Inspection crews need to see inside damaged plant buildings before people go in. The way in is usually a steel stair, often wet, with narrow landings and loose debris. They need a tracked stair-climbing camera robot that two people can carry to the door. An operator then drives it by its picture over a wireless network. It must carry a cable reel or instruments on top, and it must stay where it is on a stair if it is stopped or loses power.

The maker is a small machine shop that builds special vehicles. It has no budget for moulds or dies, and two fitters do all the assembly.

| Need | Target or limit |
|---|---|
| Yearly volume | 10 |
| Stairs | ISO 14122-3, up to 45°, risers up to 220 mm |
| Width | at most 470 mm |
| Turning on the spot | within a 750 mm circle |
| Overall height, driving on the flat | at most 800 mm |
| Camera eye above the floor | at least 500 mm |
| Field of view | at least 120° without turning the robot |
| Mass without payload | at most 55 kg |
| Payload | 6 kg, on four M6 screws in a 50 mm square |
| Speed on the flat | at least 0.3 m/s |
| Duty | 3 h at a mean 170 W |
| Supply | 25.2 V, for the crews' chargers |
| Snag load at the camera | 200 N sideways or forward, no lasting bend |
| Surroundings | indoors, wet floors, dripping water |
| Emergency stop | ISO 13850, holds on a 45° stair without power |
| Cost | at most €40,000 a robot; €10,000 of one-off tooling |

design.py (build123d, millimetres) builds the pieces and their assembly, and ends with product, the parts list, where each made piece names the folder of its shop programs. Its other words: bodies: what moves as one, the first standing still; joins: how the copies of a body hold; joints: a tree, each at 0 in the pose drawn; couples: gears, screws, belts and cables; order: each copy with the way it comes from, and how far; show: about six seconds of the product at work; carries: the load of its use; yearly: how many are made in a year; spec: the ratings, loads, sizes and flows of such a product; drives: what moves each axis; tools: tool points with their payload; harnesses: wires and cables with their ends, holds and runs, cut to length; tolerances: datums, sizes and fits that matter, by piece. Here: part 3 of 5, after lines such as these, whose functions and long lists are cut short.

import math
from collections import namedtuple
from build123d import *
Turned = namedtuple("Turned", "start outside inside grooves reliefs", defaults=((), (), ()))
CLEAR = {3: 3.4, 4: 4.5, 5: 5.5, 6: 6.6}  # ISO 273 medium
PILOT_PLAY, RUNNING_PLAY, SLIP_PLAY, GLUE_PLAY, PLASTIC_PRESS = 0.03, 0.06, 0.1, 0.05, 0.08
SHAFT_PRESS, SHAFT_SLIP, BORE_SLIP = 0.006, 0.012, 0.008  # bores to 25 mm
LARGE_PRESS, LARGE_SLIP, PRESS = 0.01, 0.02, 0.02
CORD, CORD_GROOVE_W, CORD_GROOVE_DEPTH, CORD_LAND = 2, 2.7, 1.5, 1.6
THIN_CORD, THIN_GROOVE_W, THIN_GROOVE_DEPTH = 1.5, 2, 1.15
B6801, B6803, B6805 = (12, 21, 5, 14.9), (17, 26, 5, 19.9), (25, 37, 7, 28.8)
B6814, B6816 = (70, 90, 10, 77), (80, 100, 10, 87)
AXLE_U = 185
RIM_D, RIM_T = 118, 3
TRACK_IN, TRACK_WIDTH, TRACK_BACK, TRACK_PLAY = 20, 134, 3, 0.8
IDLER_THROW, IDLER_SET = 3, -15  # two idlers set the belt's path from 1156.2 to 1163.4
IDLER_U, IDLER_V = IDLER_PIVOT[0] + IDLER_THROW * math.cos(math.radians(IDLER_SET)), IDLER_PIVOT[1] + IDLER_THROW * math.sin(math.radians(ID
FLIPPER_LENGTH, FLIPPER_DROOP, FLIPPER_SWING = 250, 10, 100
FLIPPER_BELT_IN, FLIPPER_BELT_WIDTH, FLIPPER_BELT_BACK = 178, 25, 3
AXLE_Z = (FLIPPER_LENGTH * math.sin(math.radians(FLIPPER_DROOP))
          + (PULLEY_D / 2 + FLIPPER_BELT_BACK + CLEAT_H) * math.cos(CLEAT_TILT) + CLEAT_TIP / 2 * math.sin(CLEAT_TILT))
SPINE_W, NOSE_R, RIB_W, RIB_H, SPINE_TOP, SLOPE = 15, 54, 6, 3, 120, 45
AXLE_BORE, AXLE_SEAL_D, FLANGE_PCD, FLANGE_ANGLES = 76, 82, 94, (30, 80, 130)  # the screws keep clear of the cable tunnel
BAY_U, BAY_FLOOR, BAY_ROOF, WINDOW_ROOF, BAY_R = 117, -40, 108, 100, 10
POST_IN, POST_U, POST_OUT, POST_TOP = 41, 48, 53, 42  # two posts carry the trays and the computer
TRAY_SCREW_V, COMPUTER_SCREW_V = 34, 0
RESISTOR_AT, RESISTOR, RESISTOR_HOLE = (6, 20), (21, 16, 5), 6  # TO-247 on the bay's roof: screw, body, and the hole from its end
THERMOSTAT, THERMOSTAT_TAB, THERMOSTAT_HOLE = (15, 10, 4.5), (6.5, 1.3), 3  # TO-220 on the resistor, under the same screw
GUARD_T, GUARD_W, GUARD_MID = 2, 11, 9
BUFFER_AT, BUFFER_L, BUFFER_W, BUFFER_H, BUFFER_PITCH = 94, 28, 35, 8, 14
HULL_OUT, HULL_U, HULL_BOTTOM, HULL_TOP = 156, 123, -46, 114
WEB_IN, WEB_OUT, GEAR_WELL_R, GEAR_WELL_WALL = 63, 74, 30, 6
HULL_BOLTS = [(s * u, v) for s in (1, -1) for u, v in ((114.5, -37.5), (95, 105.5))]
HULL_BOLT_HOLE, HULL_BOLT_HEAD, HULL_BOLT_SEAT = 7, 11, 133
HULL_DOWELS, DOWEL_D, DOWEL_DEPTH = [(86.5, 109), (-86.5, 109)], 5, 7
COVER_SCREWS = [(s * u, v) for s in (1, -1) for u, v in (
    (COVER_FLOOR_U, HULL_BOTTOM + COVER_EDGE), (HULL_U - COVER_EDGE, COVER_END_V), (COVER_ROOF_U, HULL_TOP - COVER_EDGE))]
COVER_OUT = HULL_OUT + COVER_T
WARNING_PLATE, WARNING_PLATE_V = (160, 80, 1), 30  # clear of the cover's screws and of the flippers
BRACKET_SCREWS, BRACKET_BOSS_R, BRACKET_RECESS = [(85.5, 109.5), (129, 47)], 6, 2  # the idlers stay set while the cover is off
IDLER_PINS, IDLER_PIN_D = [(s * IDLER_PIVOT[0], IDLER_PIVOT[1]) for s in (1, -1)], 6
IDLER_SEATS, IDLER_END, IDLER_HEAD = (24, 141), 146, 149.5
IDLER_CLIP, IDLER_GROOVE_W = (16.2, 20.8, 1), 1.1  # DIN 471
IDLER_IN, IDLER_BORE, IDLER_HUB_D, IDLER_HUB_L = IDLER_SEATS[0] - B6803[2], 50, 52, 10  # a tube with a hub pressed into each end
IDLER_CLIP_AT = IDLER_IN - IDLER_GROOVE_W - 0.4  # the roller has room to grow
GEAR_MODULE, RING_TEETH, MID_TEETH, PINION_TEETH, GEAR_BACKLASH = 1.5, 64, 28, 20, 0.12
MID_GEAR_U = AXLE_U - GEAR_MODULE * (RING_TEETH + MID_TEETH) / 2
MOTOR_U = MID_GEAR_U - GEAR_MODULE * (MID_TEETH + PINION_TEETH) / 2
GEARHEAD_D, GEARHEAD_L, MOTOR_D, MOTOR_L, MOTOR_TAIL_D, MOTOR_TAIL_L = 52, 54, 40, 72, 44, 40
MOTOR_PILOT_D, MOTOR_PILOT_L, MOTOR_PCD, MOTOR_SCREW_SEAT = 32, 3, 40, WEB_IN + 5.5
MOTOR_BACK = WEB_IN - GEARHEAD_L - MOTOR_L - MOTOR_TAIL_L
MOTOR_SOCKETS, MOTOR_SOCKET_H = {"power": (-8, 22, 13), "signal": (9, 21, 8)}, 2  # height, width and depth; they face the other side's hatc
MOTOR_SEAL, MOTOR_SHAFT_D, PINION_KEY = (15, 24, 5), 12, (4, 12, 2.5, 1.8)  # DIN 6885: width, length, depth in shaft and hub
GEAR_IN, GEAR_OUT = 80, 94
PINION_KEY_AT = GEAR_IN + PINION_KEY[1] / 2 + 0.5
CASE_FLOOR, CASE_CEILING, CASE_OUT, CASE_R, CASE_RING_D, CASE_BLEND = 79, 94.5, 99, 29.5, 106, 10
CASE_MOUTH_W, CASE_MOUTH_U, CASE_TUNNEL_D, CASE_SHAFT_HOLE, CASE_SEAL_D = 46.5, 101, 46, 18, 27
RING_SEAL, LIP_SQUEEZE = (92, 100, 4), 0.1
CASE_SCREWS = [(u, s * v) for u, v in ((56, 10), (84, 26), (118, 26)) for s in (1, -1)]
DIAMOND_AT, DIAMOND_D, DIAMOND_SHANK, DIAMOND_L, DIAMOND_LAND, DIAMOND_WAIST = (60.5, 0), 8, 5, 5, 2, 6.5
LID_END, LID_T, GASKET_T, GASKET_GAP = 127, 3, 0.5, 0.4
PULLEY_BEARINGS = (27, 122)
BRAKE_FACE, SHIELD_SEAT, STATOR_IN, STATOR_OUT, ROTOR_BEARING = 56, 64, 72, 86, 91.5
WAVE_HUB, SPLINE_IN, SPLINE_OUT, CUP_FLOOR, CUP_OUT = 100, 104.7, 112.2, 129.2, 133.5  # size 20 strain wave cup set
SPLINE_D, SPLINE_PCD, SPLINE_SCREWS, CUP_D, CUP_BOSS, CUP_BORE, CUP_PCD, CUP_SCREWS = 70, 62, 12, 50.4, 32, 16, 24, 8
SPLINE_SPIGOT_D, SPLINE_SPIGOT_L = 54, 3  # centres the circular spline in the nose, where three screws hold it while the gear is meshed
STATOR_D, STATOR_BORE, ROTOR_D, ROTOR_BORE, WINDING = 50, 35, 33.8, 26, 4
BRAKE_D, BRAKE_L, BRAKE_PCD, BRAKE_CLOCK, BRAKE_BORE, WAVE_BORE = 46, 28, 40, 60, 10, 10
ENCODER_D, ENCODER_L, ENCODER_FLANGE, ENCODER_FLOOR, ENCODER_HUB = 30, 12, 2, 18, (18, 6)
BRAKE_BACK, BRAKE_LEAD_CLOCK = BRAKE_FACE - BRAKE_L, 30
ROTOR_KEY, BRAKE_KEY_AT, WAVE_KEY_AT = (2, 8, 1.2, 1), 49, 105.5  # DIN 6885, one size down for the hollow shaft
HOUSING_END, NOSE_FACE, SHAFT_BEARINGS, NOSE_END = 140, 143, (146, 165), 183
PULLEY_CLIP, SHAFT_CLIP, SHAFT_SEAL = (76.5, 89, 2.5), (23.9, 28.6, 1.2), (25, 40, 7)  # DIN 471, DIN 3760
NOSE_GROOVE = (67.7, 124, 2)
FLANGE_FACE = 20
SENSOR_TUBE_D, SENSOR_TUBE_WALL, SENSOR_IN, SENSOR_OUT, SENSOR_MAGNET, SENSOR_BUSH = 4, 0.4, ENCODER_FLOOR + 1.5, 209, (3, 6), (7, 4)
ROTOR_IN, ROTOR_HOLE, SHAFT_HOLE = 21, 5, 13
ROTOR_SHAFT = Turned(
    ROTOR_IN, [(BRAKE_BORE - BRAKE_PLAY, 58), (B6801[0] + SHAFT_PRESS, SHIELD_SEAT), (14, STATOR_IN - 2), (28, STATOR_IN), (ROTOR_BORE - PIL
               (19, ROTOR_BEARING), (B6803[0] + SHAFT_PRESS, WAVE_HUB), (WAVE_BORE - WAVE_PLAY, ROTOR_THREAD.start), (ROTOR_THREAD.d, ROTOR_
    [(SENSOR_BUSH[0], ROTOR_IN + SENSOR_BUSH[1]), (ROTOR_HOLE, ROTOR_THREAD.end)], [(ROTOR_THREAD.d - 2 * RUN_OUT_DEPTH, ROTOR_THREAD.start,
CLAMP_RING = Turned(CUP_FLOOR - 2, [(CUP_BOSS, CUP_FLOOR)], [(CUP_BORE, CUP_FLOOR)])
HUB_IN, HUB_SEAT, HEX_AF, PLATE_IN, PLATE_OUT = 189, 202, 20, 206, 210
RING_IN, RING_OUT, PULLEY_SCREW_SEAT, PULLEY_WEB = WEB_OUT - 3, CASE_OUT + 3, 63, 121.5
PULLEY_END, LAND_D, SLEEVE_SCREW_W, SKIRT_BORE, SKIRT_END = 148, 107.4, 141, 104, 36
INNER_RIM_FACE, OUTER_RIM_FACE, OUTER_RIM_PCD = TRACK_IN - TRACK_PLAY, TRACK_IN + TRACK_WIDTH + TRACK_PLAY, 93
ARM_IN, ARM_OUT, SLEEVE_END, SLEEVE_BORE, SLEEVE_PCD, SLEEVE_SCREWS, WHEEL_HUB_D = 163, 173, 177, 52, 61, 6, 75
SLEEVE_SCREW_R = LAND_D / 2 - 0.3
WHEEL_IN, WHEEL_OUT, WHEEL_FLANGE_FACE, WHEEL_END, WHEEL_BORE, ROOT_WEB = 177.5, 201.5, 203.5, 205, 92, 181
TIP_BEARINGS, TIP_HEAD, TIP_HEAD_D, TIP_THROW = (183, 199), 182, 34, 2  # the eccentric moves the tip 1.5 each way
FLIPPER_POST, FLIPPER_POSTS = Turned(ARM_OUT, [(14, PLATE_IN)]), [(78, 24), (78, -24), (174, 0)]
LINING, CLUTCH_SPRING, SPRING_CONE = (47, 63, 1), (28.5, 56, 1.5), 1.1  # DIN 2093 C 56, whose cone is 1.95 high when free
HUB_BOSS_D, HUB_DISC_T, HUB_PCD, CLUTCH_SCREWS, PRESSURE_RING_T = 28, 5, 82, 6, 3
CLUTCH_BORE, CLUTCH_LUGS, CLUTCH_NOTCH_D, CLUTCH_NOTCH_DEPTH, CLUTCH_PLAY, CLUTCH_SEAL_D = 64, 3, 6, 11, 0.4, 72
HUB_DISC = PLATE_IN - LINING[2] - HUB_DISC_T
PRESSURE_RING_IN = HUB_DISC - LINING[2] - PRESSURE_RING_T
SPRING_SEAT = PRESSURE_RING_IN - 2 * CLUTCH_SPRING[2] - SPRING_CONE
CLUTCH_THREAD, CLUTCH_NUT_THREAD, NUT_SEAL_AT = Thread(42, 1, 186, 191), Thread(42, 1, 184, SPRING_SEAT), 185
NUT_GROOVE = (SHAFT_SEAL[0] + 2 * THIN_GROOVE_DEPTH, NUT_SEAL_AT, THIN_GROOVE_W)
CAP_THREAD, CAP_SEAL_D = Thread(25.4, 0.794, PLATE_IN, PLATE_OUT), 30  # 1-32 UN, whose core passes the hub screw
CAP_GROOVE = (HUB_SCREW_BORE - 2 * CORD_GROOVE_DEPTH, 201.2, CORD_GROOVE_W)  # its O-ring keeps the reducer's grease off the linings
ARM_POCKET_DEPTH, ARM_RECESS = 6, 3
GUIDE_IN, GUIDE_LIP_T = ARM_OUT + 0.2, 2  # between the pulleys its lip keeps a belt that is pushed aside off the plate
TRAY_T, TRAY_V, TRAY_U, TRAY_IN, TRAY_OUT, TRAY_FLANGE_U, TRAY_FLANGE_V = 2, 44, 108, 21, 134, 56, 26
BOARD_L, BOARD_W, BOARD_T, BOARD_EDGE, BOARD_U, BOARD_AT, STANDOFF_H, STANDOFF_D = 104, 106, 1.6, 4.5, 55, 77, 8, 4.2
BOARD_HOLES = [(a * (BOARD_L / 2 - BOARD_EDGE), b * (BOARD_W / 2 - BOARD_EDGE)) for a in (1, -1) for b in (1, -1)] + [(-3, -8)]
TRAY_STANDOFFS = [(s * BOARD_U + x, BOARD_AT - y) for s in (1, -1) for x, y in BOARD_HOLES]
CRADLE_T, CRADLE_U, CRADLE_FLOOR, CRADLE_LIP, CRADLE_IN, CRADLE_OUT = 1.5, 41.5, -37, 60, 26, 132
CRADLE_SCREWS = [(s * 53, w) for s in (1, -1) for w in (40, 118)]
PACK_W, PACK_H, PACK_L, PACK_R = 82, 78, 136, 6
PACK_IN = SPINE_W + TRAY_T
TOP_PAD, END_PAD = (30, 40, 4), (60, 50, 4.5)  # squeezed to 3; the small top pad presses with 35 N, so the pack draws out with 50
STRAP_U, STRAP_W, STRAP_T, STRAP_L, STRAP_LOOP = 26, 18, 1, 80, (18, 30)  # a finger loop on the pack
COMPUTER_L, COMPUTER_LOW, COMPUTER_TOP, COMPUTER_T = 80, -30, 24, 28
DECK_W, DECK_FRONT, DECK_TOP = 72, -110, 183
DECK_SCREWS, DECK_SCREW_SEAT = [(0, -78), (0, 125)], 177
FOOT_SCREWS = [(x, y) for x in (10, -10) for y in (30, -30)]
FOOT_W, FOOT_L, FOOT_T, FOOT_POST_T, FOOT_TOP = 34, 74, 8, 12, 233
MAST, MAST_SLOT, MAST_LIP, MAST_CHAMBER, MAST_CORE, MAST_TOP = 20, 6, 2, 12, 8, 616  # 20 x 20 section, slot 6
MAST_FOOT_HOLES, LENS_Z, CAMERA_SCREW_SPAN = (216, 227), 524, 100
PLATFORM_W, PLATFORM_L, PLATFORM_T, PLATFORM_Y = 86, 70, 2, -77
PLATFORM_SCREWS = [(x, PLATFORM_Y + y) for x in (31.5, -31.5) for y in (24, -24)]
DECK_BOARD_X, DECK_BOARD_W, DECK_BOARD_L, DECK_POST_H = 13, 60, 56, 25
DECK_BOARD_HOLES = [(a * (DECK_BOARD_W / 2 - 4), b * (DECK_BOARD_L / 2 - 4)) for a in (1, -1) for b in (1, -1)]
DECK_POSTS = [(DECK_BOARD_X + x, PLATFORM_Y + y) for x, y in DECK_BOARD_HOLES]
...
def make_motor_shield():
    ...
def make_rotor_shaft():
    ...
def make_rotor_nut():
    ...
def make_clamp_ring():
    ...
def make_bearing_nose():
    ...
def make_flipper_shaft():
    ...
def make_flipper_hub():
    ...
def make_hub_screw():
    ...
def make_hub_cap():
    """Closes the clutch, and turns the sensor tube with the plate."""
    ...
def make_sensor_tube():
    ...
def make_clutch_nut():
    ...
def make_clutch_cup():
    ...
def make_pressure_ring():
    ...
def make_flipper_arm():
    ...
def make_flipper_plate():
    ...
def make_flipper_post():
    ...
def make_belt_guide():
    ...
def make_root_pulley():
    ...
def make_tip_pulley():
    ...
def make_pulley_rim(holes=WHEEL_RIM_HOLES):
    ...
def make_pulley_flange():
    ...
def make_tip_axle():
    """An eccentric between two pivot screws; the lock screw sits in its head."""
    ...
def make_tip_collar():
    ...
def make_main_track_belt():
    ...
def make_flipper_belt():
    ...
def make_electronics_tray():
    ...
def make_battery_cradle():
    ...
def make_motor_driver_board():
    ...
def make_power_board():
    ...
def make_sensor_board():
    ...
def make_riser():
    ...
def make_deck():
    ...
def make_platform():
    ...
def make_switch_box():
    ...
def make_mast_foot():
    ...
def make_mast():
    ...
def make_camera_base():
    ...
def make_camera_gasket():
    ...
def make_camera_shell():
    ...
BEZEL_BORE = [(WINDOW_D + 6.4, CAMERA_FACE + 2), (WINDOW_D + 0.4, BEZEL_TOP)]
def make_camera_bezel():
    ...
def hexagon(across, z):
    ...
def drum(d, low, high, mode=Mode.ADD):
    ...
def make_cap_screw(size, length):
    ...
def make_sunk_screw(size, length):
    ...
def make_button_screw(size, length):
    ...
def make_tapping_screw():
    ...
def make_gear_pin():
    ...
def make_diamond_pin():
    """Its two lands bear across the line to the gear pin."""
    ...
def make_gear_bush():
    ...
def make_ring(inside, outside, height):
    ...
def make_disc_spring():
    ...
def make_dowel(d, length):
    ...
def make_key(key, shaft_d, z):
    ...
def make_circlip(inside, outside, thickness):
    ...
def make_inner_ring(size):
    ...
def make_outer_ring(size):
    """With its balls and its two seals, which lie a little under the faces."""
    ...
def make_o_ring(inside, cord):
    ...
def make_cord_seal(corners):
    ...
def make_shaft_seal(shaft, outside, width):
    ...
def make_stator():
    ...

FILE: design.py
def make_brake_body():
    with BuildPart() as body:
        drum(BRAKE_D, BRAKE_BACK, BRAKE_FACE - 7.2)  # coil and armature
        drum(BRAKE_D, BRAKE_FACE - 3, BRAKE_FACE)  # friction flange
        with Locations(*BRAKE_HOLES):
            drum(5, BRAKE_BACK, BRAKE_FACE)
            drum(3.2, BRAKE_BACK, BRAKE_FACE, Mode.SUBTRACT)
        drum(BRAKE_BORE + 6, BRAKE_BACK, BRAKE_FACE, Mode.SUBTRACT)
        with Locations(BRAKE_LEAD):
            Cylinder(4, 6, align=UP)
    return body.part


def make_brake_disc():
    with BuildPart() as disc:
        drum(33, BRAKE_FACE - 7.1, BRAKE_FACE - 3.1)
        drum(BRAKE_BORE + 5, BRAKE_FACE - 11.1, BRAKE_FACE - 3.1)
        drum(BRAKE_BORE, BRAKE_BACK, BRAKE_FACE, Mode.SUBTRACT)
        extrude(keyway(ROTOR_KEY, BRAKE_BORE, BRAKE_BACK), BRAKE_L, mode=Mode.SUBTRACT)
    return disc.part


def make_encoder_body():
    with BuildPart() as body:
        drum(BRAKE_D, BRAKE_BACK - ENCODER_FLANGE, BRAKE_BACK)
        drum(ENCODER_D, BRAKE_BACK - ENCODER_L, BRAKE_BACK)
        drum(ENCODER_HUB[0] + 1, ENCODER_FLOOR, BRAKE_BACK, Mode.SUBTRACT)
        with Locations(*on(BRAKE_HOLES, BRAKE_BACK)):
            Hole(1.6)
    return body.part


def make_circular_spline():
    with BuildPart() as spline:
        end = SPLINE_OUT + SPLINE_SPIGOT_L
        revolve(half_section(Turned(SPLINE_IN, [(SPLINE_D - LARGE_SLIP, SPLINE_OUT), (SPLINE_SPIGOT_D - SHAFT_SLIP, end)], [(CUP_D + 0.5, SPLINE_OUT), (CUP_D + 1.5, end)]), 0.3))
        with Locations(*on(SPLINE_HOLES, SPLINE_OUT)):
            Hole(3.5 / 2)
        with Locations(*on(SPLINE_THREADS, SPLINE_OUT)):
            Hole(3 / 2)
    return spline.part


def make_flexspline():
    with BuildPart() as cup:
        drum(CUP_D, SPLINE_IN, CUP_OUT - 0.3)
        drum(CUP_D - 1.8, SPLINE_IN, CUP_OUT - 1.2, Mode.SUBTRACT)
        drum(CUP_BOSS, CUP_FLOOR, CUP_OUT)
        drum(CUP_BORE, CUP_FLOOR, CUP_OUT, Mode.SUBTRACT)
        with Locations(*on(CUP_HOLES, CUP_OUT)):
            Hole(CLEAR[4] / 2)
    return cup.part


def make_wave_generator():
    with BuildPart() as plug:
        revolve(half_section(Turned(WAVE_HUB, [(20.9, SPLINE_IN + 0.3), (48.3, SPLINE_OUT)], [(WAVE_BORE, SPLINE_OUT)]), 0.3))
        extrude(keyway(ROTOR_KEY, WAVE_BORE, WAVE_HUB), SPLINE_OUT - WAVE_HUB, mode=Mode.SUBTRACT)
    return plug.part

def make_track_gearmotor():
    head, tail = WEB_IN - GEARHEAD_L, MOTOR_BACK + MOTOR_TAIL_L
    with BuildPart() as case:
        revolve(half_section(Turned(MOTOR_BACK, [(MOTOR_TAIL_D, tail), (MOTOR_D, head), (GEARHEAD_D, WEB_IN), (MOTOR_PILOT_D - PILOT_PLAY, WEB_IN + MOTOR_PILOT_L)])))
        for v, width, depth in MOTOR_SOCKETS.values():
            extrude(panel(width, depth, 1, MOTOR_BACK, y=v), -MOTOR_SOCKET_H)
        drum(MOTOR_SEAL[0] + 0.06, WEB_IN - 20, WEB_OUT, Mode.SUBTRACT)
        with Locations(*on(bolt_circle(MOTOR_PCD, 4, 45), WEB_IN)):
            bore(5, 10)
    return case.part


def make_track_gearmotor_shaft():
    with BuildPart() as shaft:
        revolve(half_section(Turned(WEB_IN - 19.9, [(MOTOR_SEAL[0], GEAR_IN), (MOTOR_SHAFT_D, GEAR_OUT - 0.5)]), 0.3))
        extrude(keyseat(PINION_KEY, MOTOR_SHAFT_D, PINION_KEY_AT), PINION_KEY[0], mode=Mode.SUBTRACT)
        with Locations((0, 0, GEAR_OUT - 0.5)):
            bore(4, 11)
    return shaft.part


def make_battery():
    with BuildPart() as pack:
        extrude(panel(PACK_W, PACK_H, PACK_R, PACK_IN, y=CRADLE_FLOOR + PACK_H / 2), PACK_L)
    return pack.part


def make_pull_loop():
    width, height = STRAP_LOOP
    with BuildPart() as strap:
        with BuildSketch(Plane.ZY):
            with Locations((-width / 2, height / 2)):
                SlotOverall(height, width, rotation=90)
                SlotOverall(height - 2 * STRAP_T, width - 2 * STRAP_T, rotation=90, mode=Mode.SUBTRACT)
            with Locations((-width / 2, 0)):
                Rectangle(STRAP_L, STRAP_T, align=(Align.MAX, Align.MIN))
        extrude(amount=STRAP_W / 2, both=True)
    return strap.part


def make_top_pad():
    with BuildPart() as pad:
        extrude(panel(*TOP_PAD[:2], 4, 0), TOP_PAD[2])
    return pad.part


def make_end_pad():
    with BuildPart() as pad:
        extrude(panel(*END_PAD[:2], 4, 0), END_PAD[2])
    return pad.part


def make_computer():
    with BuildPart() as case:
        extrude(panel(COMPUTER_L, COMPUTER_TOP - COMPUTER_LOW, 2, SPINE_W, y=(COMPUTER_TOP + COMPUTER_LOW) / 2), -COMPUTER_T)
        extrude(panel(2 * POST_OUT, 40, 3, SPINE_W, y=COMPUTER_SCREW_V), 1.5)  # heat spreader with two ears
        with Locations(*POST_HOLES[2:]):
            Hole(CLEAR[4] / 2)
    return case.part


def make_braking_resistor():
    with BuildPart() as case:
        extrude(panel(*RESISTOR[:2], 0.5, 0, RESISTOR[0] / 2 - RESISTOR_HOLE), RESISTOR[2])
        Hole(3.6 / 2)
    return case.part


def make_thermostat():
    length, width, height = THERMOSTAT
    with BuildPart() as case:
        extrude(panel(length, width, 0.5, 0, length / 2 - THERMOSTAT_HOLE), THERMOSTAT_TAB[1])
        extrude(panel(length - THERMOSTAT_TAB[0], width, 0.5, 0, (length + THERMOSTAT_TAB[0]) / 2 - THERMOSTAT_HOLE), height)
        Hole(3.6 / 2)
    return case.part


def make_tie_mount():
    with BuildPart() as mount:
        extrude(panel(TIE_MOUNT, TIE_MOUNT, 1, 0), 1)
        Box(5, 7, TIE_MOUNT_H, align=UP)
        with Locations((0, 0, 1)):
            Box(5, 3.2, 1.3, align=UP, mode=Mode.SUBTRACT)
    return mount.part


def make_warning_plate():
    with BuildPart() as plate:
        extrude(panel(*WARNING_PLATE[:2], 3, 0), WARNING_PLATE[2])
    return plate.part


def make_clinch_nut():
    with BuildPart() as nut:
        drum(STANDOFF_D, -0.9, 0)
        drum(6.3, 0, 1.5)
        Hole(3 / 2)
    return nut.part


def make_deck_post():
    with BuildPart() as post:
        extrude(hexagon(5.5, 0), DECK_POST_H)
        Hole(3 / 2)
    return post.part


def make_gland(cable):
    with BuildPart() as gland:
        revolve(half_section(Turned(-BOX_ROOF, [(GLAND_THREAD, 19)])))
        extrude(hexagon(14, 0), 3)
        extrude(hexagon(14, 6), 9)
        Hole(cable / 2)
    return gland.part


def make_vent():
    with BuildPart() as vent:
        drum(GLAND_THREAD, -BOX_ROOF, 0)
        extrude(hexagon(16, 0), 3)
        drum(14, 3, 6)
        drum(6, -BOX_ROOF, 4, Mode.SUBTRACT)
    return vent.part


def make_stop_button():
    with BuildPart() as button:
        revolve(half_section(Turned(-STOP_DEPTH, [(15, -10), (16, 0), (20, 5), (14, 13), (30, 27)]), 0))
        fillet(button.edges().group_by(Axis.Z)[-1], 5)
    return button.part


def make_charge_socket():
    with BuildPart() as socket:
        revolve(half_section(Turned(-CHARGE_DEPTH, [(10, -9), (12, 0), (15, 2), (12, 8)]), 0.3))
        drum(9.5, 1, 8, Mode.SUBTRACT)
        with Locations((2.2, 0), (-2.2, 0)):
            drum(1.5, 1, 6)
    return socket.part


def make_main_switch():
    with BuildPart() as switch:
        with Locations((0, 0, -BOX_ROOF)):
            Box(8, 13, SWITCH_DEPTH, align=DOWN)
        drum(6, -BOX_ROOF, 4)
        with Locations(Location((0, 0, 2), (6, 0, 0))):
            Cone(1.2, 1.6, 12, align=UP)
    return switch.part


def make_panel_nut(thread, across, height):
    with BuildPart() as nut:
        extrude(hexagon(across, 0), height)
        Hole(thread / 2)
    return nut.part


def make_driving_camera():
    with BuildPart() as camera:
        extrude(panel(10, 58, 3, 0), 2)
        Box(10, DRIVING_CAMERA_L - 10, DRIVING_CAMERA_H, align=UP)
        with Locations(Location((0, 0, DRIVING_CAMERA_H), (90, 0, 0))):
            Cylinder(DRIVING_CAMERA_D / 2, DRIVING_CAMERA_L)
            drum(DRIVING_CAMERA_D - 5, DRIVING_CAMERA_L / 2 - 3, DRIVING_CAMERA_L / 2, Mode.SUBTRACT)
            drum(DRIVING_CAMERA_D / 2, DRIVING_CAMERA_L / 2 - 3, DRIVING_CAMERA_L / 2 - 1)
        with Locations(*[(0, y - PLATFORM_Y) for _, y in PLATFORM_SCREWS[:2]]):
            Hole(CLEAR[3] / 2)
    return camera.part


def make_camera_module():
    with BuildPart() as module:
        extrude(panel(54, 62, 4, CAMERA_SEAT), 2)
        extrude(panel(84, 42, 4, CAMERA_SEAT), 19)
        revolve(half_section(Turned(CAMERA_SEAT + 19, [(34, 44), (WINDOW_D - 5, 50), (36, 55), (26, 60)])))
        with Locations((0, 0, 50)):
            Sphere(14, arc_size1=45)
        with Locations((LAMP_AT[0], LAMP_AT[1] + 9, CAMERA_SEAT)):  # arm of the status lamp
            Box(6, 24, 2, align=UP)
        with Locations(LAMP_AT):
            drum(5, CAMERA_SEAT, 30)
        with Locations(*on(MODULE_SCREWS, CAMERA_SEAT + 2)):
            bore(CLEAR[3], 2)
    return module.part


def make_microphone_membrane():
    with BuildPart() as membrane:
        drum(MEMBRANE_D, -MEMBRANE_T, 0)
    return membrane.part


def make_lamp_lens():
    with BuildPart() as lens:
        drum(8, 0, 10)
        fillet(lens.edges().group_by(Axis.Z)[-1], 2.5)
    return lens.part


def make_camera_window():
    r, seat, top = WINDOW_D / 2, BEZEL_BORE[0][1], BEZEL_TOP + WINDOW_RISE
    with BuildPart() as window:
        with BuildSketch(Plane.XZ):
            with BuildLine():
                rim = Polyline((r - WINDOW_T, BEZEL_TOP - 0.5), (r - WINDOW_T, seat - 2), (r + 3, seat - 2), (r + 3, seat), (r, seat), (r, BEZEL_TOP))
                TangentArc((0, top), rim @ 1, tangent=(1, 0))
                TangentArc((0, top - WINDOW_T), rim @ 0, tangent=(1, 0))
                Line((0, top), (0, top - WINDOW_T))
            make_face()
        revolve()
    return window.part


def make_radio():
    with BuildPart() as radio:
        extrude(panel(*RADIO[:2], 5, 0), RADIO[2])
        fillet(radio.edges().group_by(Axis.Z)[-1], 2)
        extrude(panel(MAST, CAMERA_SCREW_SPAN + 12, 3, 0), 4)
        with Locations(*CAMERA_HOLES):
            Hole(CLEAR[4] / 2)
    return radio.part


# ================================================================ places
BODY = Pos(0, 0, AXLE_Z)
SIDES = [Rot(0, 0, a) * BODY * Plane.YZ.location for a in (0, 180)]  # left, right
CORNERS = [side * Rot(0, 0, a) * Pos(AXLE_U, 0) for side in SIDES for a in (0, 180)]  # the first of each side is driven
CORNER_NAMES = ["rear left", "front left", "front right", "rear right"]
FLIPPERS = [corner * Rot(0, 0, FLIPPER_DROOP if k % 2 else -FLIPPER_DROOP) for k, corner in enumerate(CORNERS)]
TIPS = [flipper * Pos(FLIPPER_LENGTH, 0) for flipper in FLIPPERS]
IDLERS = [side * Location((s * IDLER_U, IDLER_V), 90 + s * (IDLER_SET - 90)) for side in SIDES for s in (1, -1)]
NOSES = [SIDES[0] * end for end in ENDS]
MOTORS = [side * Pos(MOTOR_U, 0) for side in SIDES]
PINIONS = [motor * Rot(0, 0, 180) for motor in MOTORS]
MID_GEARS = [side * Location((MID_GEAR_U, 0), 180 / MID_TEETH) for side in SIDES]
TRAYS = [side * Location((0, TRAY_V, 0), (-90, 0, 0)) for side in SIDES]  # z up from the tray's underside, y toward the spine
BOARDS = [tray * Pos(s * BOARD_U, -BOARD_AT, STANDOFF_H) for tray in TRAYS for s in (1, -1)]
PLATFORM = BODY * Pos(0, 0, DECK_TOP)
SENSOR_BOARD = PLATFORM * Pos(DECK_BOARD_X, PLATFORM_Y, PLATFORM_T + DECK_POST_H)
DRIVING_CAMERA = PLATFORM * Pos(PLATFORM_SCREWS[2][0], PLATFORM_Y, PLATFORM_T)
STOP, CHARGE, SWITCH = (BODY * Pos(*place, BOX_TOP) for place in (STOP_AT, CHARGE_AT, SWITCH_AT))
BRAKING_RESISTOR = BODY * Location((*RESISTOR_AT, WINDOW_ROOF), (0, 180, 0))
RESISTOR_TOP = BRAKING_RESISTOR * Pos(0, 0, RESISTOR[2])
CAMERA = BODY * Location((0, -MAST / 2, LENS_Z), (90, 0, 0))
MAST_BACK = CAMERA * Location((0, 0, -MAST), (0, 180, 0))
TIE_MOUNTS = [side * Location((s * BAY_U, TIE_MOUNT_V, TIE_MOUNT_W), (0, -90 * s, 0)) for side in SIDES for s in (1, -1)]
TIE_MOUNTS += [SIDES[0] * Location((ROOF_MOUNT_U, WINDOW_ROOF, 0), (90, 0, 0))]
LOOP_MOUNT = BODY * Location((MAST / 2, 0, FOOT_TOP + TIE_MOUNT / 2), (0, 90, 0))  # keeps the blue loop off the track
MOTOR_MOUNTS = [side * Location((-MOTOR_U, TRAY_V, BOARD_AT), (90, 0, 0)) for side in SIDES]  # under each tray, for the other side's track motor
CORD_AXIS, THIN_CORD_AXIS = CORD_GROOVE_DEPTH - CORD / 2, THIN_GROOVE_DEPTH - THIN_CORD / 2
NETWORK_CABLE, SIGNAL_CABLE = 5.5, 4.5


def at(frames, spots=((0, 0, 0),)):
    """Every spot in every frame; a bare number is a height on the frame's axis."""
    return [frame * (s if isinstance(s, Location) else Pos(*s) if isinstance(s, tuple) else Pos(0, 0, s)) for frame in frames for s in spots]


def flipped(z):
    return under([(0, 0)], z)


def on_tray(points, z):
    return [(u, -w, z) for u, w in points]


if __name__ == "__main__":
    spine = make_spine()
    nose_guard = make_nose_guard()
    slope_guard = make_slope_guard()
    button_m3x8 = make_button_screw(3, 8)
    buffer_block = make_buffer_block()
    cap_m3x12 = make_cap_screw(3, 12)
    hull_dowel = make_dowel(DOWEL_D, 40)
    idler_pin = make_dowel(IDLER_PIN_D, 50)
    hull = make_hull()
    hull_seal = make_cord_seal(INNER_BAY)
    cap_m6x130 = make_cap_screw(6, 130)
    side_cover = make_side_cover()
    cover_seal = make_cord_seal(OUTER_BAY)
    sunk_m4x12 = make_sunk_screw(4, 12)
    warning_plate = make_warning_plate()
    bottom_rail = make_bottom_rail()
    slide_rail = make_slide_rail()
    button_m4x10 = make_button_screw(4, 10)
    idler_axle = make_idler_axle()
    idler_roller = make_idler_roller()
    idler_hub = make_idler_hub()
    inner_6803 = make_inner_ring(B6803)
    outer_6803 = make_outer_ring(B6803)
    idler_circlip = make_circlip(*IDLER_CLIP)
    idler_bracket = make_idler_bracket()
    mirrored_idler_bracket = make_mirrored_idler_bracket()
    button_m5x8 = make_button_screw(5, 8)
    main_track_belt = make_main_track_belt()
    track_gearmotor = make_track_gearmotor()
    track_gearmotor_shaft = make_track_gearmotor_shaft()
    cap_m5x14 = make_cap_screw(5, 14)
    cap_m5x16 = make_cap_screw(5, 16)
    gearmotor_seal = make_shaft_seal(*MOTOR_SEAL)
    pinion = make_pinion()
    pinion_key = make_key(PINION_KEY, MOTOR_SHAFT_D, PINION_KEY_AT)
    pinion_washer = make_ring(4.3, 16, 1.5)
    intermediate_gear = make_intermediate_gear()
    gear_bush = make_gear_bush()
    gear_pin = make_gear_pin()
    gear_case = make_gear_case()
    diamond_pin = make_diamond_pin()
    wear_strip = make_wear_strip()
    case_o_ring = make_o_ring(CASE_SEAL_D - CORD, CORD)
    ring_gear_seal = make_shaft_seal(*RING_SEAL)
    gear_case_gasket = make_gear_case_gasket()
    gear_case_lid = make_gear_case_lid()
    axle_housing = make_axle_housing()
    housing_o_ring = make_o_ring(AXLE_SEAL_D - CORD, CORD)
    flipper_motor_stator = make_stator()
    flipper_motor_rotor = make_ring(ROTOR_BORE, ROTOR_D, STATOR_OUT - STATOR_IN)
    rotor_shaft = make_rotor_shaft()
    inner_6801 = make_inner_ring(B6801)
    outer_6801 = make_outer_ring(B6801)
    motor_shield = make_motor_shield()
    cap_m3x14 = make_cap_screw(3, 14)
    brake_body = make_brake_body()
    brake_disc = make_brake_disc()
    brake_key = make_key(ROTOR_KEY, BRAKE_BORE, BRAKE_KEY_AT)
    cap_m3x35 = make_cap_screw(3, 35)
    encoder_body = make_encoder_body()
    encoder_hub = make_ring(BRAKE_BORE + PILOT_PLAY, *ENCODER_HUB)
    circular_spline = make_circular_spline()
    flexspline = make_flexspline()
    wave_generator = make_wave_generator()
    wave_generator_key = make_key(ROTOR_KEY, WAVE_BORE, WAVE_KEY_AT)
    rotor_nut = make_rotor_nut()
    sensor_bush = make_ring(SENSOR_TUBE_D + RUNNING_PLAY, SENSOR_BUSH[0] + PRESS, SENSOR_BUSH[1])
    clamp_ring = make_clamp_ring()
    cap_m4x12 = make_cap_screw(4, 12)
    flipper_shaft = make_flipper_shaft()
    inner_6805 = make_inner_ring(B6805)
    outer_6805 = make_outer_ring(B6805)
    shaft_circlip = make_circlip(*SHAFT_CLIP)
    shaft_seal = make_shaft_seal(*SHAFT_SEAL)
    bearing_nose = make_bearing_nose()
    nose_o_ring = make_o_ring(NOSE_GROOVE[0], THIN_CORD)
    cap_m3x45 = make_cap_screw(3, 45)
    inner_pulley = make_inner_pulley()
    outer_pulley = make_outer_pulley()
    ring_gear = make_ring_gear()
    spacer_ring = make_spacer_ring()
    inner_rim = make_inner_rim()
    outer_rim = make_outer_rim()
    sunk_m3x10 = make_sunk_screw(3, 10)
    cap_m4x30 = make_cap_screw(4, 30)
    inner_6816 = make_inner_ring(B6816)
    outer_6816 = make_outer_ring(B6816)
    pulley_circlip = make_circlip(*PULLEY_CLIP)
    drive_sleeve = make_drive_sleeve()
    sunk_m4x10 = make_sunk_screw(4, 10)
    flipper_arm = make_flipper_arm()
    inner_6814 = make_inner_ring(B6814)
    outer_6814 = make_outer_ring(B6814)
    flipper_post = make_flipper_post()
    sunk_m5x20 = make_sunk_screw(5, 20)
    belt_guide = make_belt_guide()
    root_pulley = make_root_pulley()
    tip_pulley = make_tip_pulley()
    pulley_rim = make_pulley_rim()
    pulley_flange = make_pulley_flange()
    sunk_m3x12 = make_sunk_screw(3, 12)
    tip_axle = make_tip_axle()
    tip_collar = make_tip_collar()
    button_m5x16 = make_button_screw(5, 16)
    flipper_belt = make_flipper_belt()
    flipper_hub = make_flipper_hub()
    clutch_cup = make_clutch_cup()
    clutch_nut = make_clutch_nut()
    clutch_nut_o_ring = make_o_ring(NUT_GROOVE[0] - 2 * THIN_CORD, THIN_CORD)
    clutch_cup_o_ring = make_o_ring(CLUTCH_SEAL_D, THIN_CORD)
    clutch_spring = make_disc_spring()
    pressure_ring = make_pressure_ring()
    clutch_lining = make_ring(*LINING)
    flipper_plate = make_flipper_plate()
    sunk_m5x12 = make_sunk_screw(5, 12)
    hub_screw = make_hub_screw()
    hub_cap = make_hub_cap()
    hub_cap_o_ring = make_o_ring(CAP_SEAL_D, THIN_CORD)
    hub_screw_o_ring = make_o_ring(CAP_GROOVE[0], CORD)
    sensor_tube = make_sensor_tube()
    sensor_magnet = make_dowel(*SENSOR_MAGNET)
    electronics_tray = make_electronics_tray()
    board_standoff = make_ring(3, STANDOFF_D, STANDOFF_H)
    motor_driver_board = make_motor_driver_board()
    power_board = make_power_board()
    button_m3x6 = make_button_screw(3, 6)
    battery_cradle = make_battery_cradle()
    cradle_nut = make_clinch_nut()
    battery = make_battery()
    battery_top_pad = make_top_pad()
    battery_end_pad = make_end_pad()
    battery_pull_loop = make_pull_loop()
    braking_resistor = make_braking_resistor()
    resistor_thermostat = make_thermostat()
    computer = make_computer()
    tie_mount = make_tie_mount()
    riser = make_riser()
    button_m4x8 = make_button_screw(4, 8)
    deck = make_deck()
    cap_m5x65 = make_cap_screw(5, 65)
    switch_box = make_switch_box()
    network_cable_gland = make_gland(NETWORK_CABLE)
    signal_cable_gland = make_gland(SIGNAL_CABLE)
    vent = make_vent()
    emergency_stop_button = make_stop_button()
    stop_button_nut = make_ring(16, 20, 4)
    charge_socket = make_charge_socket()
    charge_socket_nut = make_panel_nut(12, 14, 2.5)
    main_switch = make_main_switch()
    main_switch_nut = make_panel_nut(6, 8, 2)
    platform = make_platform()
    sensor_board_post = make_deck_post()
    sensor_board = make_sensor_board()
    driving_camera = make_driving_camera()
    mast_foot = make_mast_foot()
    cap_m5x80 = make_cap_screw(5, 80)
    mast = make_mast()
    cap_m4x20 = make_cap_screw(4, 20)
    camera_base = make_camera_base()
    camera_gasket = make_camera_gasket()
    microphone_membrane = make_microphone_membrane()
    camera_module = make_camera_module()
    camera_shell = make_camera_shell()
    camera_shell_screw = make_tapping_screw()
    camera_bezel = make_camera_bezel()
    camera_window = make_camera_window()
    lamp_lens = make_lamp_lens()
    radio = make_radio()
    assembly = Compound(children=[
        SIDES[0] * spine,  # Spine-1
        *[p * nose_guard for p in at(NOSES, (GUARD_MID, -GUARD_MID))],  # Nose guard
        *[p * slope_guard for p in at(NOSES, (GUARD_MID, -GUARD_MID))],  # Slope guard
        *[p * button_m3x8 for p in at(NOSES, guard_screws(GUARD_T))],  # Guard screw
        *[p * buffer_block for p in at(NOSES, [on_slope(BUFFER_AT, 0)])],  # Buffer block
        *[p * cap_m3x12 for p in at(NOSES, buffer_screws(BUFFER_H - 3))],  # Buffer screw
        *[p * hull_dowel for p in at(SIDES[:1], on(HULL_DOWELS, -20))],  # Hull dowel
        *[p * idler_pin for p in at(SIDES[:1], on(IDLER_PINS, -25))],  # Idler pin
        *[p * hull for p in SIDES],  # Hull
        *[p * hull_seal for p in at(SIDES, [SPINE_W + CORD_AXIS])],  # Hull seal
        *[p * cap_m6x130 for p in at(SIDES, on(HULL_BOLTS, HULL_BOLT_SEAT))],  # Hull bolt
        *[p * side_cover for p in SIDES],  # Side cover
        *[p * cover_seal for p in at(SIDES, [HULL_OUT - CORD_AXIS])],  # Cover seal
        *[p * sunk_m4x12 for p in at(SIDES, on(COVER_SCREWS, COVER_OUT))],  # Cover screw
        *[p * warning_plate for p in at(SIDES, [(0, WARNING_PLATE_V, COVER_OUT)])],  # Warning plate
        *[p * bottom_rail for p in at(SIDES, BOTTOM_RAILS)],  # Bottom rail
        *[p * slide_rail for p in at(SIDES, TOP_RAILS)],  # Slide rail
        *[p * button_m4x10 for p in at(SIDES, RAIL_SCREWS)],  # Rail screw, thread lock
        *[p * idler_axle for p in IDLERS],  # Idler axle
        *[p * idler_roller for p in IDLERS],  # Idler roller
        *[p * idler_hub for p in at(IDLERS, [IDLER_IN, *flipped(IDLER_END)])],  # Idler hub
        *[p * inner_6803 for p in at(IDLERS, (IDLER_IN, IDLER_SEATS[1]))],  # Idler bearing inner ring
        *[p * outer_6803 for p in at(IDLERS, (IDLER_IN, IDLER_SEATS[1]))],  # Idler bearing outer ring
        *[p * idler_circlip for p in at(IDLERS, [IDLER_CLIP_AT])],  # Idler circlip
        *[p * idler_bracket for p in SIDES],  # Idler bracket
        *[p * mirrored_idler_bracket for p in SIDES],  # Mirrored idler bracket
        *[p * sunk_m4x12 for p in at(SIDES, on(BRACKET_HOLES, COVER_OUT))],  # Bracket screw, thread lock
        *[p * sunk_m5x12 for p in at(IDLERS, on([IDLER_CENTRE], COVER_OUT))],  # Idler pivot screw, thread lock
        *[p * button_m5x8 for p in at(IDLERS, on([IDLER_LOCK], COVER_OUT - BRACKET_RECESS))],  # Idler lock screw, thread lock
        *[p * main_track_belt for p in at(SIDES, [TRACK_IN])],  # Main track belt
        *[p * track_gearmotor for p in MOTORS],  # Track gearmotor
        *[p * track_gearmotor_shaft for p in PINIONS],  # Track gearmotor shaft
        *[p * cap_m5x14 for p in at(SIDES, on(MOTOR_HOLES, MOTOR_SCREW_SEAT))],  # Gearmotor screw
        *[p * gearmotor_seal for p in at(MOTORS, flipped(WEB_OUT))],  # Gearmotor seal
        *[p * pinion for p in PINIONS],  # Pinion
        *[p * pinion_key for p in PINIONS],  # Pinion key
        *[p * pinion_washer for p in at(PINIONS, [GEAR_OUT])],  # Pinion washer
        *[p * button_m4x10 for p in at(PINIONS, [GEAR_OUT + 1.5])],  # Pinion screw, thread lock
        *[p * intermediate_gear for p in MID_GEARS],  # Intermediate gear
        *[p * gear_bush for p in MID_GEARS],  # Gear bush
        *[p * gear_pin for p in at(MID_GEARS, [CASE_OUT])],  # Gear pin
        *[p * gear_case for p in SIDES],  # Gear case
        *[p * diamond_pin for p in at(SIDES, on([DIAMOND_AT], WEB_OUT))],  # Gear case dowel
        *[p * wear_strip for p in CORNERS[::2]],  # Gear case wear strip
        *[p * case_o_ring for p in at(MOTORS, [WEB_OUT + CORD_AXIS])],  # Gear case O-ring
        *[p * ring_gear_seal for p in at(CORNERS[::2], [WEB_OUT, *flipped(CASE_OUT)])],  # Ring gear seal
        *[p * gear_case_gasket for p in at(SIDES, [CASE_OUT])],  # Gear case gasket
        *[p * gear_case_lid for p in at(SIDES, [CASE_OUT + GASKET_GAP])],  # Gear case lid
        *[p * cap_m3x35 for p in at(SIDES, on(CASE_SCREWS, CASE_OUT + GASKET_GAP + LID_T))],  # Gear case screw, thread lock
        *[p * axle_housing for p in CORNERS],  # Axle housing
        *[p * housing_o_ring for p in at(CORNERS, [SPINE_W - CORD_AXIS])],  # Housing O-ring
        *[p * cap_m5x16 for p in at(CORNERS, on(FLANGE_HOLES, FLANGE_FACE))],  # Housing screw, thread lock
        *[p * flipper_motor_stator for p in CORNERS],  # Flipper motor stator
        *[p * flipper_motor_rotor for p in at(CORNERS, [STATOR_IN])],  # Flipper motor rotor
        *[p * rotor_shaft for p in CORNERS],  # Rotor shaft
        *[p * inner_6803 for p in at(CORNERS, [ROTOR_BEARING])],  # Rotor front bearing inner ring
        *[p * outer_6803 for p in at(CORNERS, [ROTOR_BEARING])],  # Rotor front bearing outer ring
        *[p * inner_6801 for p in at(CORNERS, [SHIELD_SEAT - B6801[2]])],  # Rotor rear bearing inner ring
        *[p * outer_6801 for p in at(CORNERS, [SHIELD_SEAT - B6801[2]])],  # Rotor rear bearing outer ring
        *[p * motor_shield for p in CORNERS],  # Motor shield
        *[p * cap_m3x14 for p in at(CORNERS, under(SHIELD_HOLES, BRAKE_FACE))],  # Shield screw
        *[p * brake_body for p in CORNERS],  # Brake body
        *[p * brake_disc for p in CORNERS],  # Brake disc
        *[p * brake_key for p in CORNERS],  # Brake key
        *[p * cap_m3x35 for p in at(CORNERS, under(BRAKE_HOLES, BRAKE_BACK - ENCODER_FLANGE))],  # Brake screw
        *[p * encoder_body for p in CORNERS],  # Encoder body
        *[p * encoder_hub for p in at(CORNERS, [ROTOR_SHAFT.start])],  # Encoder hub
        *[p * circular_spline for p in CORNERS],  # Circular spline
        *[p * flexspline for p in FLIPPERS],  # Flexspline
        *[p * wave_generator for p in CORNERS],  # Wave generator
        *[p * wave_generator_key for p in CORNERS],  # Wave generator key
        *[p * rotor_nut for p in CORNERS],  # Rotor nut, thread lock
        *[p * sensor_bush for p in at(CORNERS, [ROTOR_IN])],  # Sensor tube bush
        *[p * clamp_ring for p in FLIPPERS],  # Clamp ring
        *[p * cap_m4x12 for p in at(FLIPPERS, under(CUP_HOLES, CLAMP_RING.start))],  # Flexspline screw, thread lock
        *[p * flipper_shaft for p in FLIPPERS],  # Flipper shaft
        *[p * inner_6805 for p in at(CORNERS, SHAFT_BEARINGS)],  # Shaft bearing inner ring
        *[p * outer_6805 for p in at(CORNERS, SHAFT_BEARINGS)],  # Shaft bearing outer ring
        *[p * shaft_circlip for p in at(FLIPPERS, [SHAFT_BEARINGS[1] + B6805[2]])],  # Shaft circlip
        *[p * shaft_seal for p in at(CORNERS, flipped(NOSE_END))],  # Shaft seal
        *[p * bearing_nose for p in CORNERS],  # Bearing nose

        *[p * nose_o_ring for p in at(CORNERS, [NOSE_GROOVE[1] + NOSE_GROOVE[2] / 2])],  # Nose O-ring
        *[p * cap_m3x35 for p in at(CORNERS, on(SPLINE_THREADS, NOSE_FACE))],  # Circular spline screw
        *[p * cap_m3x45 for p in at(CORNERS, on(SPLINE_HOLES, NOSE_FACE))],  # Reducer screw
        *[p * inner_pulley for p in CORNERS],  # Inner pulley
        *[p * outer_pulley for p in CORNERS],  # Outer pulley
        *[p * ring_gear for p in CORNERS[::2]],  # Ring gear
        *[p * spacer_ring for p in CORNERS[1::2]],  # Spacer ring
        *[p * cap_m3x45 for p in at(CORNERS, under(PULLEY_HOLES, PULLEY_SCREW_SEAT))],  # Pulley screw, thread lock
        *[p * inner_rim for p in CORNERS],  # Inner rim
        *[p * inner_6816 for p in at(CORNERS, PULLEY_BEARINGS)],  # Pulley bearing inner ring
        *[p * outer_6816 for p in at(CORNERS, PULLEY_BEARINGS)],  # Pulley bearing outer ring
        *[p * pulley_circlip for p in at(CORNERS, [PULLEY_BEARINGS[1] + B6816[2]])],  # Pulley circlip
        *[p * drive_sleeve for p in CORNERS],  # Drive sleeve
        *[p * sunk_m4x10 for p in at(CORNERS, radial(SLEEVE_SCREW_R, SLEEVE_ANGLES, SLEEVE_SCREW_W))],  # Sleeve screw, thread lock
        *[p * outer_rim for p in at(CORNERS, flipped(OUTER_RIM_FACE + RIM_T))],  # Outer rim
        *[p * sunk_m3x10 for p in at(CORNERS, on(OUTER_RIM_HOLES, OUTER_RIM_FACE + RIM_T))],  # Outer rim screw, thread lock
        *[p * flipper_arm for p in FLIPPERS],  # Flipper arm
        *[p * inner_6814 for p in at(CORNERS, [ARM_IN])],  # Arm bearing inner ring
        *[p * outer_6814 for p in at(CORNERS, [ARM_IN])],  # Arm bearing outer ring
        *[p * flipper_post for p in at(FLIPPERS, FLIPPER_POSTS)],  # Flipper post
        *[p * sunk_m5x20 for p in at(FLIPPERS, under(FLIPPER_POSTS, ARM_IN))],  # Arm screw, thread lock
        *[p * belt_guide for p in at(FLIPPERS, [GUIDE_IN])],  # Belt guide
        *[p * root_pulley for p in CORNERS],  # Root pulley
        *[p * cap_m4x12 for p in at(CORNERS, on(SLEEVE_HOLES, ROOT_WEB))],  # Root pulley screw, thread lock
        *[p * tip_pulley for p in TIPS],  # Tip pulley
        *[p * pulley_rim for p in at(CORNERS + TIPS, [WHEEL_IN - RIM_T])],  # Pulley rim
        *[p * sunk_m3x12 for p in at(CORNERS + TIPS, under(WHEEL_RIM_HOLES, WHEEL_IN - RIM_T))],  # Rim screw
        *[p * pulley_flange for p in CORNERS + TIPS],  # Pulley flange
        *[p * sunk_m3x12 for p in at(CORNERS + TIPS, on(WHEEL_FLANGE_HOLES, WHEEL_END))],  # Pulley flange screw
        *[p * tip_axle for p in TIPS],  # Tip axle
        *[p * inner_6803 for p in at(TIPS, TIP_BEARINGS)],  # Tip bearing inner ring
        *[p * outer_6803 for p in at(TIPS, TIP_BEARINGS)],  # Tip bearing outer ring
        *[p * tip_collar for p in TIPS],  # Tip collar
        *[p * sunk_m5x20 for p in at(TIPS, under([TIP_CENTRE], ARM_IN))],  # Tip inner screw, thread lock
        *[p * sunk_m5x12 for p in at(TIPS, on([TIP_CENTRE], PLATE_OUT))],  # Tip outer screw, thread lock
        *[p * button_m5x16 for p in at(TIPS, under([TIP_LOCK], ARM_IN + ARM_RECESS))],  # Tip lock screw, thread lock
        *[p * flipper_belt for p in at(FLIPPERS, [FLIPPER_BELT_IN])],  # Flipper belt
        *[p * flipper_hub for p in FLIPPERS],  # Flipper hub
        *[p * flipper_plate for p in FLIPPERS],  # Flipper plate
        *[p * sunk_m5x12 for p in at(FLIPPERS, on(FLIPPER_POSTS, PLATE_OUT))],  # Plate screw, thread lock
        *[p * clutch_cup for p in FLIPPERS],  # Clutch cup
        *[p * clutch_cup_o_ring for p in at(FLIPPERS, [PLATE_IN - THIN_CORD_AXIS])],  # Clutch cup O-ring
        *[p * clutch_nut for p in FLIPPERS],  # Clutch nut, thread lock
        *[p * clutch_nut_o_ring for p in at(FLIPPERS, [NUT_SEAL_AT + THIN_GROOVE_W / 2])],  # Clutch nut O-ring
        *[p * clutch_spring for p in at(FLIPPERS, (SPRING_SEAT, SPRING_SEAT + CLUTCH_SPRING[2]))],  # Clutch spring
        *[p * pressure_ring for p in at(FLIPPERS, [PRESSURE_RING_IN])],  # Pressure ring
        *[p * clutch_lining for p in at(FLIPPERS, (HUB_DISC - LINING[2], HUB_DISC + HUB_DISC_T))],  # Clutch lining
        *[p * sunk_m4x12 for p in at(FLIPPERS, on(HUB_HOLES, PLATE_OUT))],  # Clutch screw, thread lock
        *[p * hub_screw for p in FLIPPERS],  # Hub screw, thread lock
        *[p * hub_cap for p in FLIPPERS],  # Hub cap, thread lock
        *[p * hub_cap_o_ring for p in at(FLIPPERS, [PLATE_OUT - THIN_CORD_AXIS])],  # Hub cap O-ring
        *[p * hub_screw_o_ring for p in at(FLIPPERS, [CAP_GROOVE[1] + CORD_GROOVE_W / 2])],  # Hub screw O-ring
        *[p * sensor_tube for p in FLIPPERS],  # Sensor tube
        *[p * sensor_magnet for p in at(FLIPPERS, [SENSOR_IN])],  # Sensor magnet
        *[p * electronics_tray for p in SIDES],  # Electronics tray
        *[p * cap_m4x12 for p in at(SIDES, on(POST_HOLES[:2], PACK_IN))],  # Tray screw, thread lock
        *[p * board_standoff for p in at(TRAYS, on_tray(TRAY_STANDOFFS, 0))],  # Board standoff
        *[p * motor_driver_board for p in BOARDS[:3]],  # Motor driver board
        BOARDS[3] * power_board,  # Power board-1
        *[p * button_m3x6 for p in at(BOARDS, on(BOARD_HOLES, BOARD_T))],  # Board screw
        *[p * battery_cradle for p in SIDES],  # Battery cradle
        *[p * cradle_nut for p in at(at(TRAYS, on_tray(CRADLE_SCREWS, 0)), flipped(-CRADLE_T))],  # Cradle nut
        *[p * button_m3x6 for p in at(TRAYS, on_tray(CRADLE_SCREWS, TRAY_T))],  # Cradle screw
        *[p * battery for p in SIDES],  # Battery
        *[p * battery_top_pad for p in at(TRAYS, on_tray([(0, BOARD_AT)], CRADLE_FLOOR + PACK_H - TRAY_V))],  # Battery top pad
        *[p * battery_end_pad for p in at(SIDES, [PACK_IN + PACK_L])],  # Battery end pad
        *[p * battery_pull_loop for p in at(SIDES, [(STRAP_U, CRADLE_FLOOR + PACK_H, PACK_IN + PACK_L)])],  # Battery pull loop
        BRAKING_RESISTOR * braking_resistor,  # Braking resistor-1
        RESISTOR_TOP * resistor_thermostat,  # Resistor thermostat-1
        RESISTOR_TOP * Pos(0, 0, THERMOSTAT_TAB[1]) * cap_m3x14,  # Resistor screw, thread lock-1
        SIDES[0] * computer,  # Computer-1
        *[p * cap_m4x12 for p in at(SIDES[:1], on(POST_HOLES[2:], SPINE_W + 1.5))],  # Computer screw
        *[p * tie_mount for p in at([*TIE_MOUNTS, LOOP_MOUNT, *MOTOR_MOUNTS])],  # Tie mount
        BODY * riser,  # Riser-1
        *[p * button_m4x8 for p in at([BODY], RISER_SCREWS)],  # Blanking screw
        BODY * deck,  # Deck-1
        *[p * cap_m5x65 for p in at([BODY], on(DECK_SCREWS, DECK_SCREW_SEAT))],  # Deck screw
        BODY * switch_box,  # Switch box-1
        *[p * cap_m3x35 for p in at([BODY], on(BOX_SCREWS, BOX_TOP))],  # Switch box screw
        *[p * network_cable_gland for p in at([BODY], on(GLANDS[:2], BOX_TOP))],  # Network cable gland
        *[p * signal_cable_gland for p in at([BODY], on(GLANDS[2:], BOX_TOP))],  # Signal cable gland
        BODY * Pos(*VENT_AT, BOX_TOP) * vent,  # Vent-1
        STOP * emergency_stop_button,  # Emergency stop button-1
        STOP * Pos(0, 0, -BOX_ROOF - 4) * stop_button_nut,  # Stop button nut-1
        CHARGE * charge_socket,  # Charge socket-1
        CHARGE * Pos(0, 0, -BOX_ROOF - 2.5) * charge_socket_nut,  # Charge socket nut-1
        SWITCH * main_switch,  # Main switch-1
        SWITCH * main_switch_nut,  # Main switch nut-1
        PLATFORM * platform,  # Platform-1
        *[p * button_m3x8 for p in at([PLATFORM], on(PLATFORM_SCREWS[:2], PLATFORM_T) + on(PLATFORM_SCREWS[2:], PLATFORM_T + 2))],  # Platform screw
        *[p * sensor_board_post for p in at([PLATFORM], on(DECK_POSTS, PLATFORM_T))],  # Sensor board post
        SENSOR_BOARD * sensor_board,  # Sensor board-1
        *[p * button_m3x6 for p in at([PLATFORM], under(DECK_POSTS, 0)) + at([SENSOR_BOARD], on(DECK_BOARD_HOLES, BOARD_T))],  # Post screw
        DRIVING_CAMERA * driving_camera,  # Driving camera-1
        BODY * mast_foot,  # Mast foot-1
        *[p * cap_m5x80 for p in at([BODY], on(FOOT_SCREWS, DECK_TOP + FOOT_T))],  # Mast foot screw
        BODY * mast,  # Mast-1
        *[p * sunk_m5x20 for p in at([BODY], flipped(DECK_TOP))],  # Mast core screw, thread lock
        *[p * cap_m4x20 for p in at([CAMERA], [(0, z - LENS_Z, (MAST_CORE - MAST) / 2) for z in MAST_FOOT_HOLES])],  # Mast screw, thread lock
        CAMERA * camera_base,  # Camera base-1
        *[p * cap_m4x30 for p in at([MAST_BACK], on(CAMERA_HOLES, 4))],  # Camera screw
        CAMERA * camera_module,  # Camera module-1
        CAMERA * Pos(0, 0, CAMERA_BASE_T) * camera_gasket,  # Camera gasket-1
        *[p * button_m3x8 for p in at([CAMERA], on(MODULE_SCREWS, CAMERA_SEAT + 2))],  # Camera module screw
        CAMERA * Pos(*MICROPHONE_AT, MEMBRANE_SEAT) * microphone_membrane,  # Microphone membrane-1
        CAMERA * camera_shell,  # Camera shell-1
        *[p * camera_shell_screw for p in at([CAMERA], under(CAMERA_BOSSES, 0))],  # Camera shell screw
        CAMERA * camera_bezel,  # Camera bezel-1
        CAMERA * camera_window,  # Camera window-1
        CAMERA * Pos(*LAMP_AT, CAMERA_FACE - 10) * lamp_lens,  # Lamp lens-1
        MAST_BACK * radio,  # Radio-1
    ])


# ================================================================ product
AL, HARD_AL, SHEET, STAINLESS = "aluminium 6061-T6", "aluminium 7075-T6", "aluminium 5052-H32", "stainless steel 303"
GEAR_STEEL, POM = "case-hardening steel 16MnCr5", "acetal (POM)"
BRIGHT, HARD_COAT, BLACK, WHITE = "anodised aluminium", "grey anodised aluminium", "black anodised aluminium", "white plastic"
HIGH_TENSILE = "blackened steel"  # class 12.9: eight M4 carry 94 N m at the flexspline, the stock M3 only 56; the other machine screws are A2
GEARMOTOR = "brushless planetary gear motor 52 mm, 24 V 200 W, 28 to 1, 205 rpm, 7.5 N m, with 0.4 N m spring brake, thermistor, open-collector Hall sensors, 500-line encoder with 5 V outputs and sockets in its tail"
FLIPPER_MOTOR = "frameless brushless motor, stator 50 x 14, 24 V, 0.42 N m at 4.4 A"
REDUCER, FLIPPER_RATIO = "strain wave reducer, cup component set 20, 160 to 1, 40 N m, input bore 10, output drilled for M4", 160
BRAKE = "spring-applied brake 0.5 N m, 24 V, bore 10, 46 x 28, flange"
ENCODER = "dual absolute magnetic encoder kit 30 mm for a motor ring and an output magnet, SSI with commutation tracks and temperature output, 5 V, signals 3.3 V"
BELT = "endless timing belt T10, chloroprene on aramid cords, teeth faced with nylon fabric"  # the facing slides on the rails with a friction of 0.3


def made(folder, material, finish, male=None, female=None):
    threads = [{"male": t is male, "d": t.d, "pitch": t.pitch, "from": [0, 0, t.start], "to": [0, 0, t.end]} for t in (male, female) if t]
    return {"folder": folder, "material": material, "finish": finish, **({"threads": threads} if threads else {})}


def bought(name, material, finish, grams, **more):
    return {"bought": name, "material": material, "finish": finish, "grams": grams, **more}


def screw(name, finish="stainless steel"):
    return {"bought": name, "finish": finish}
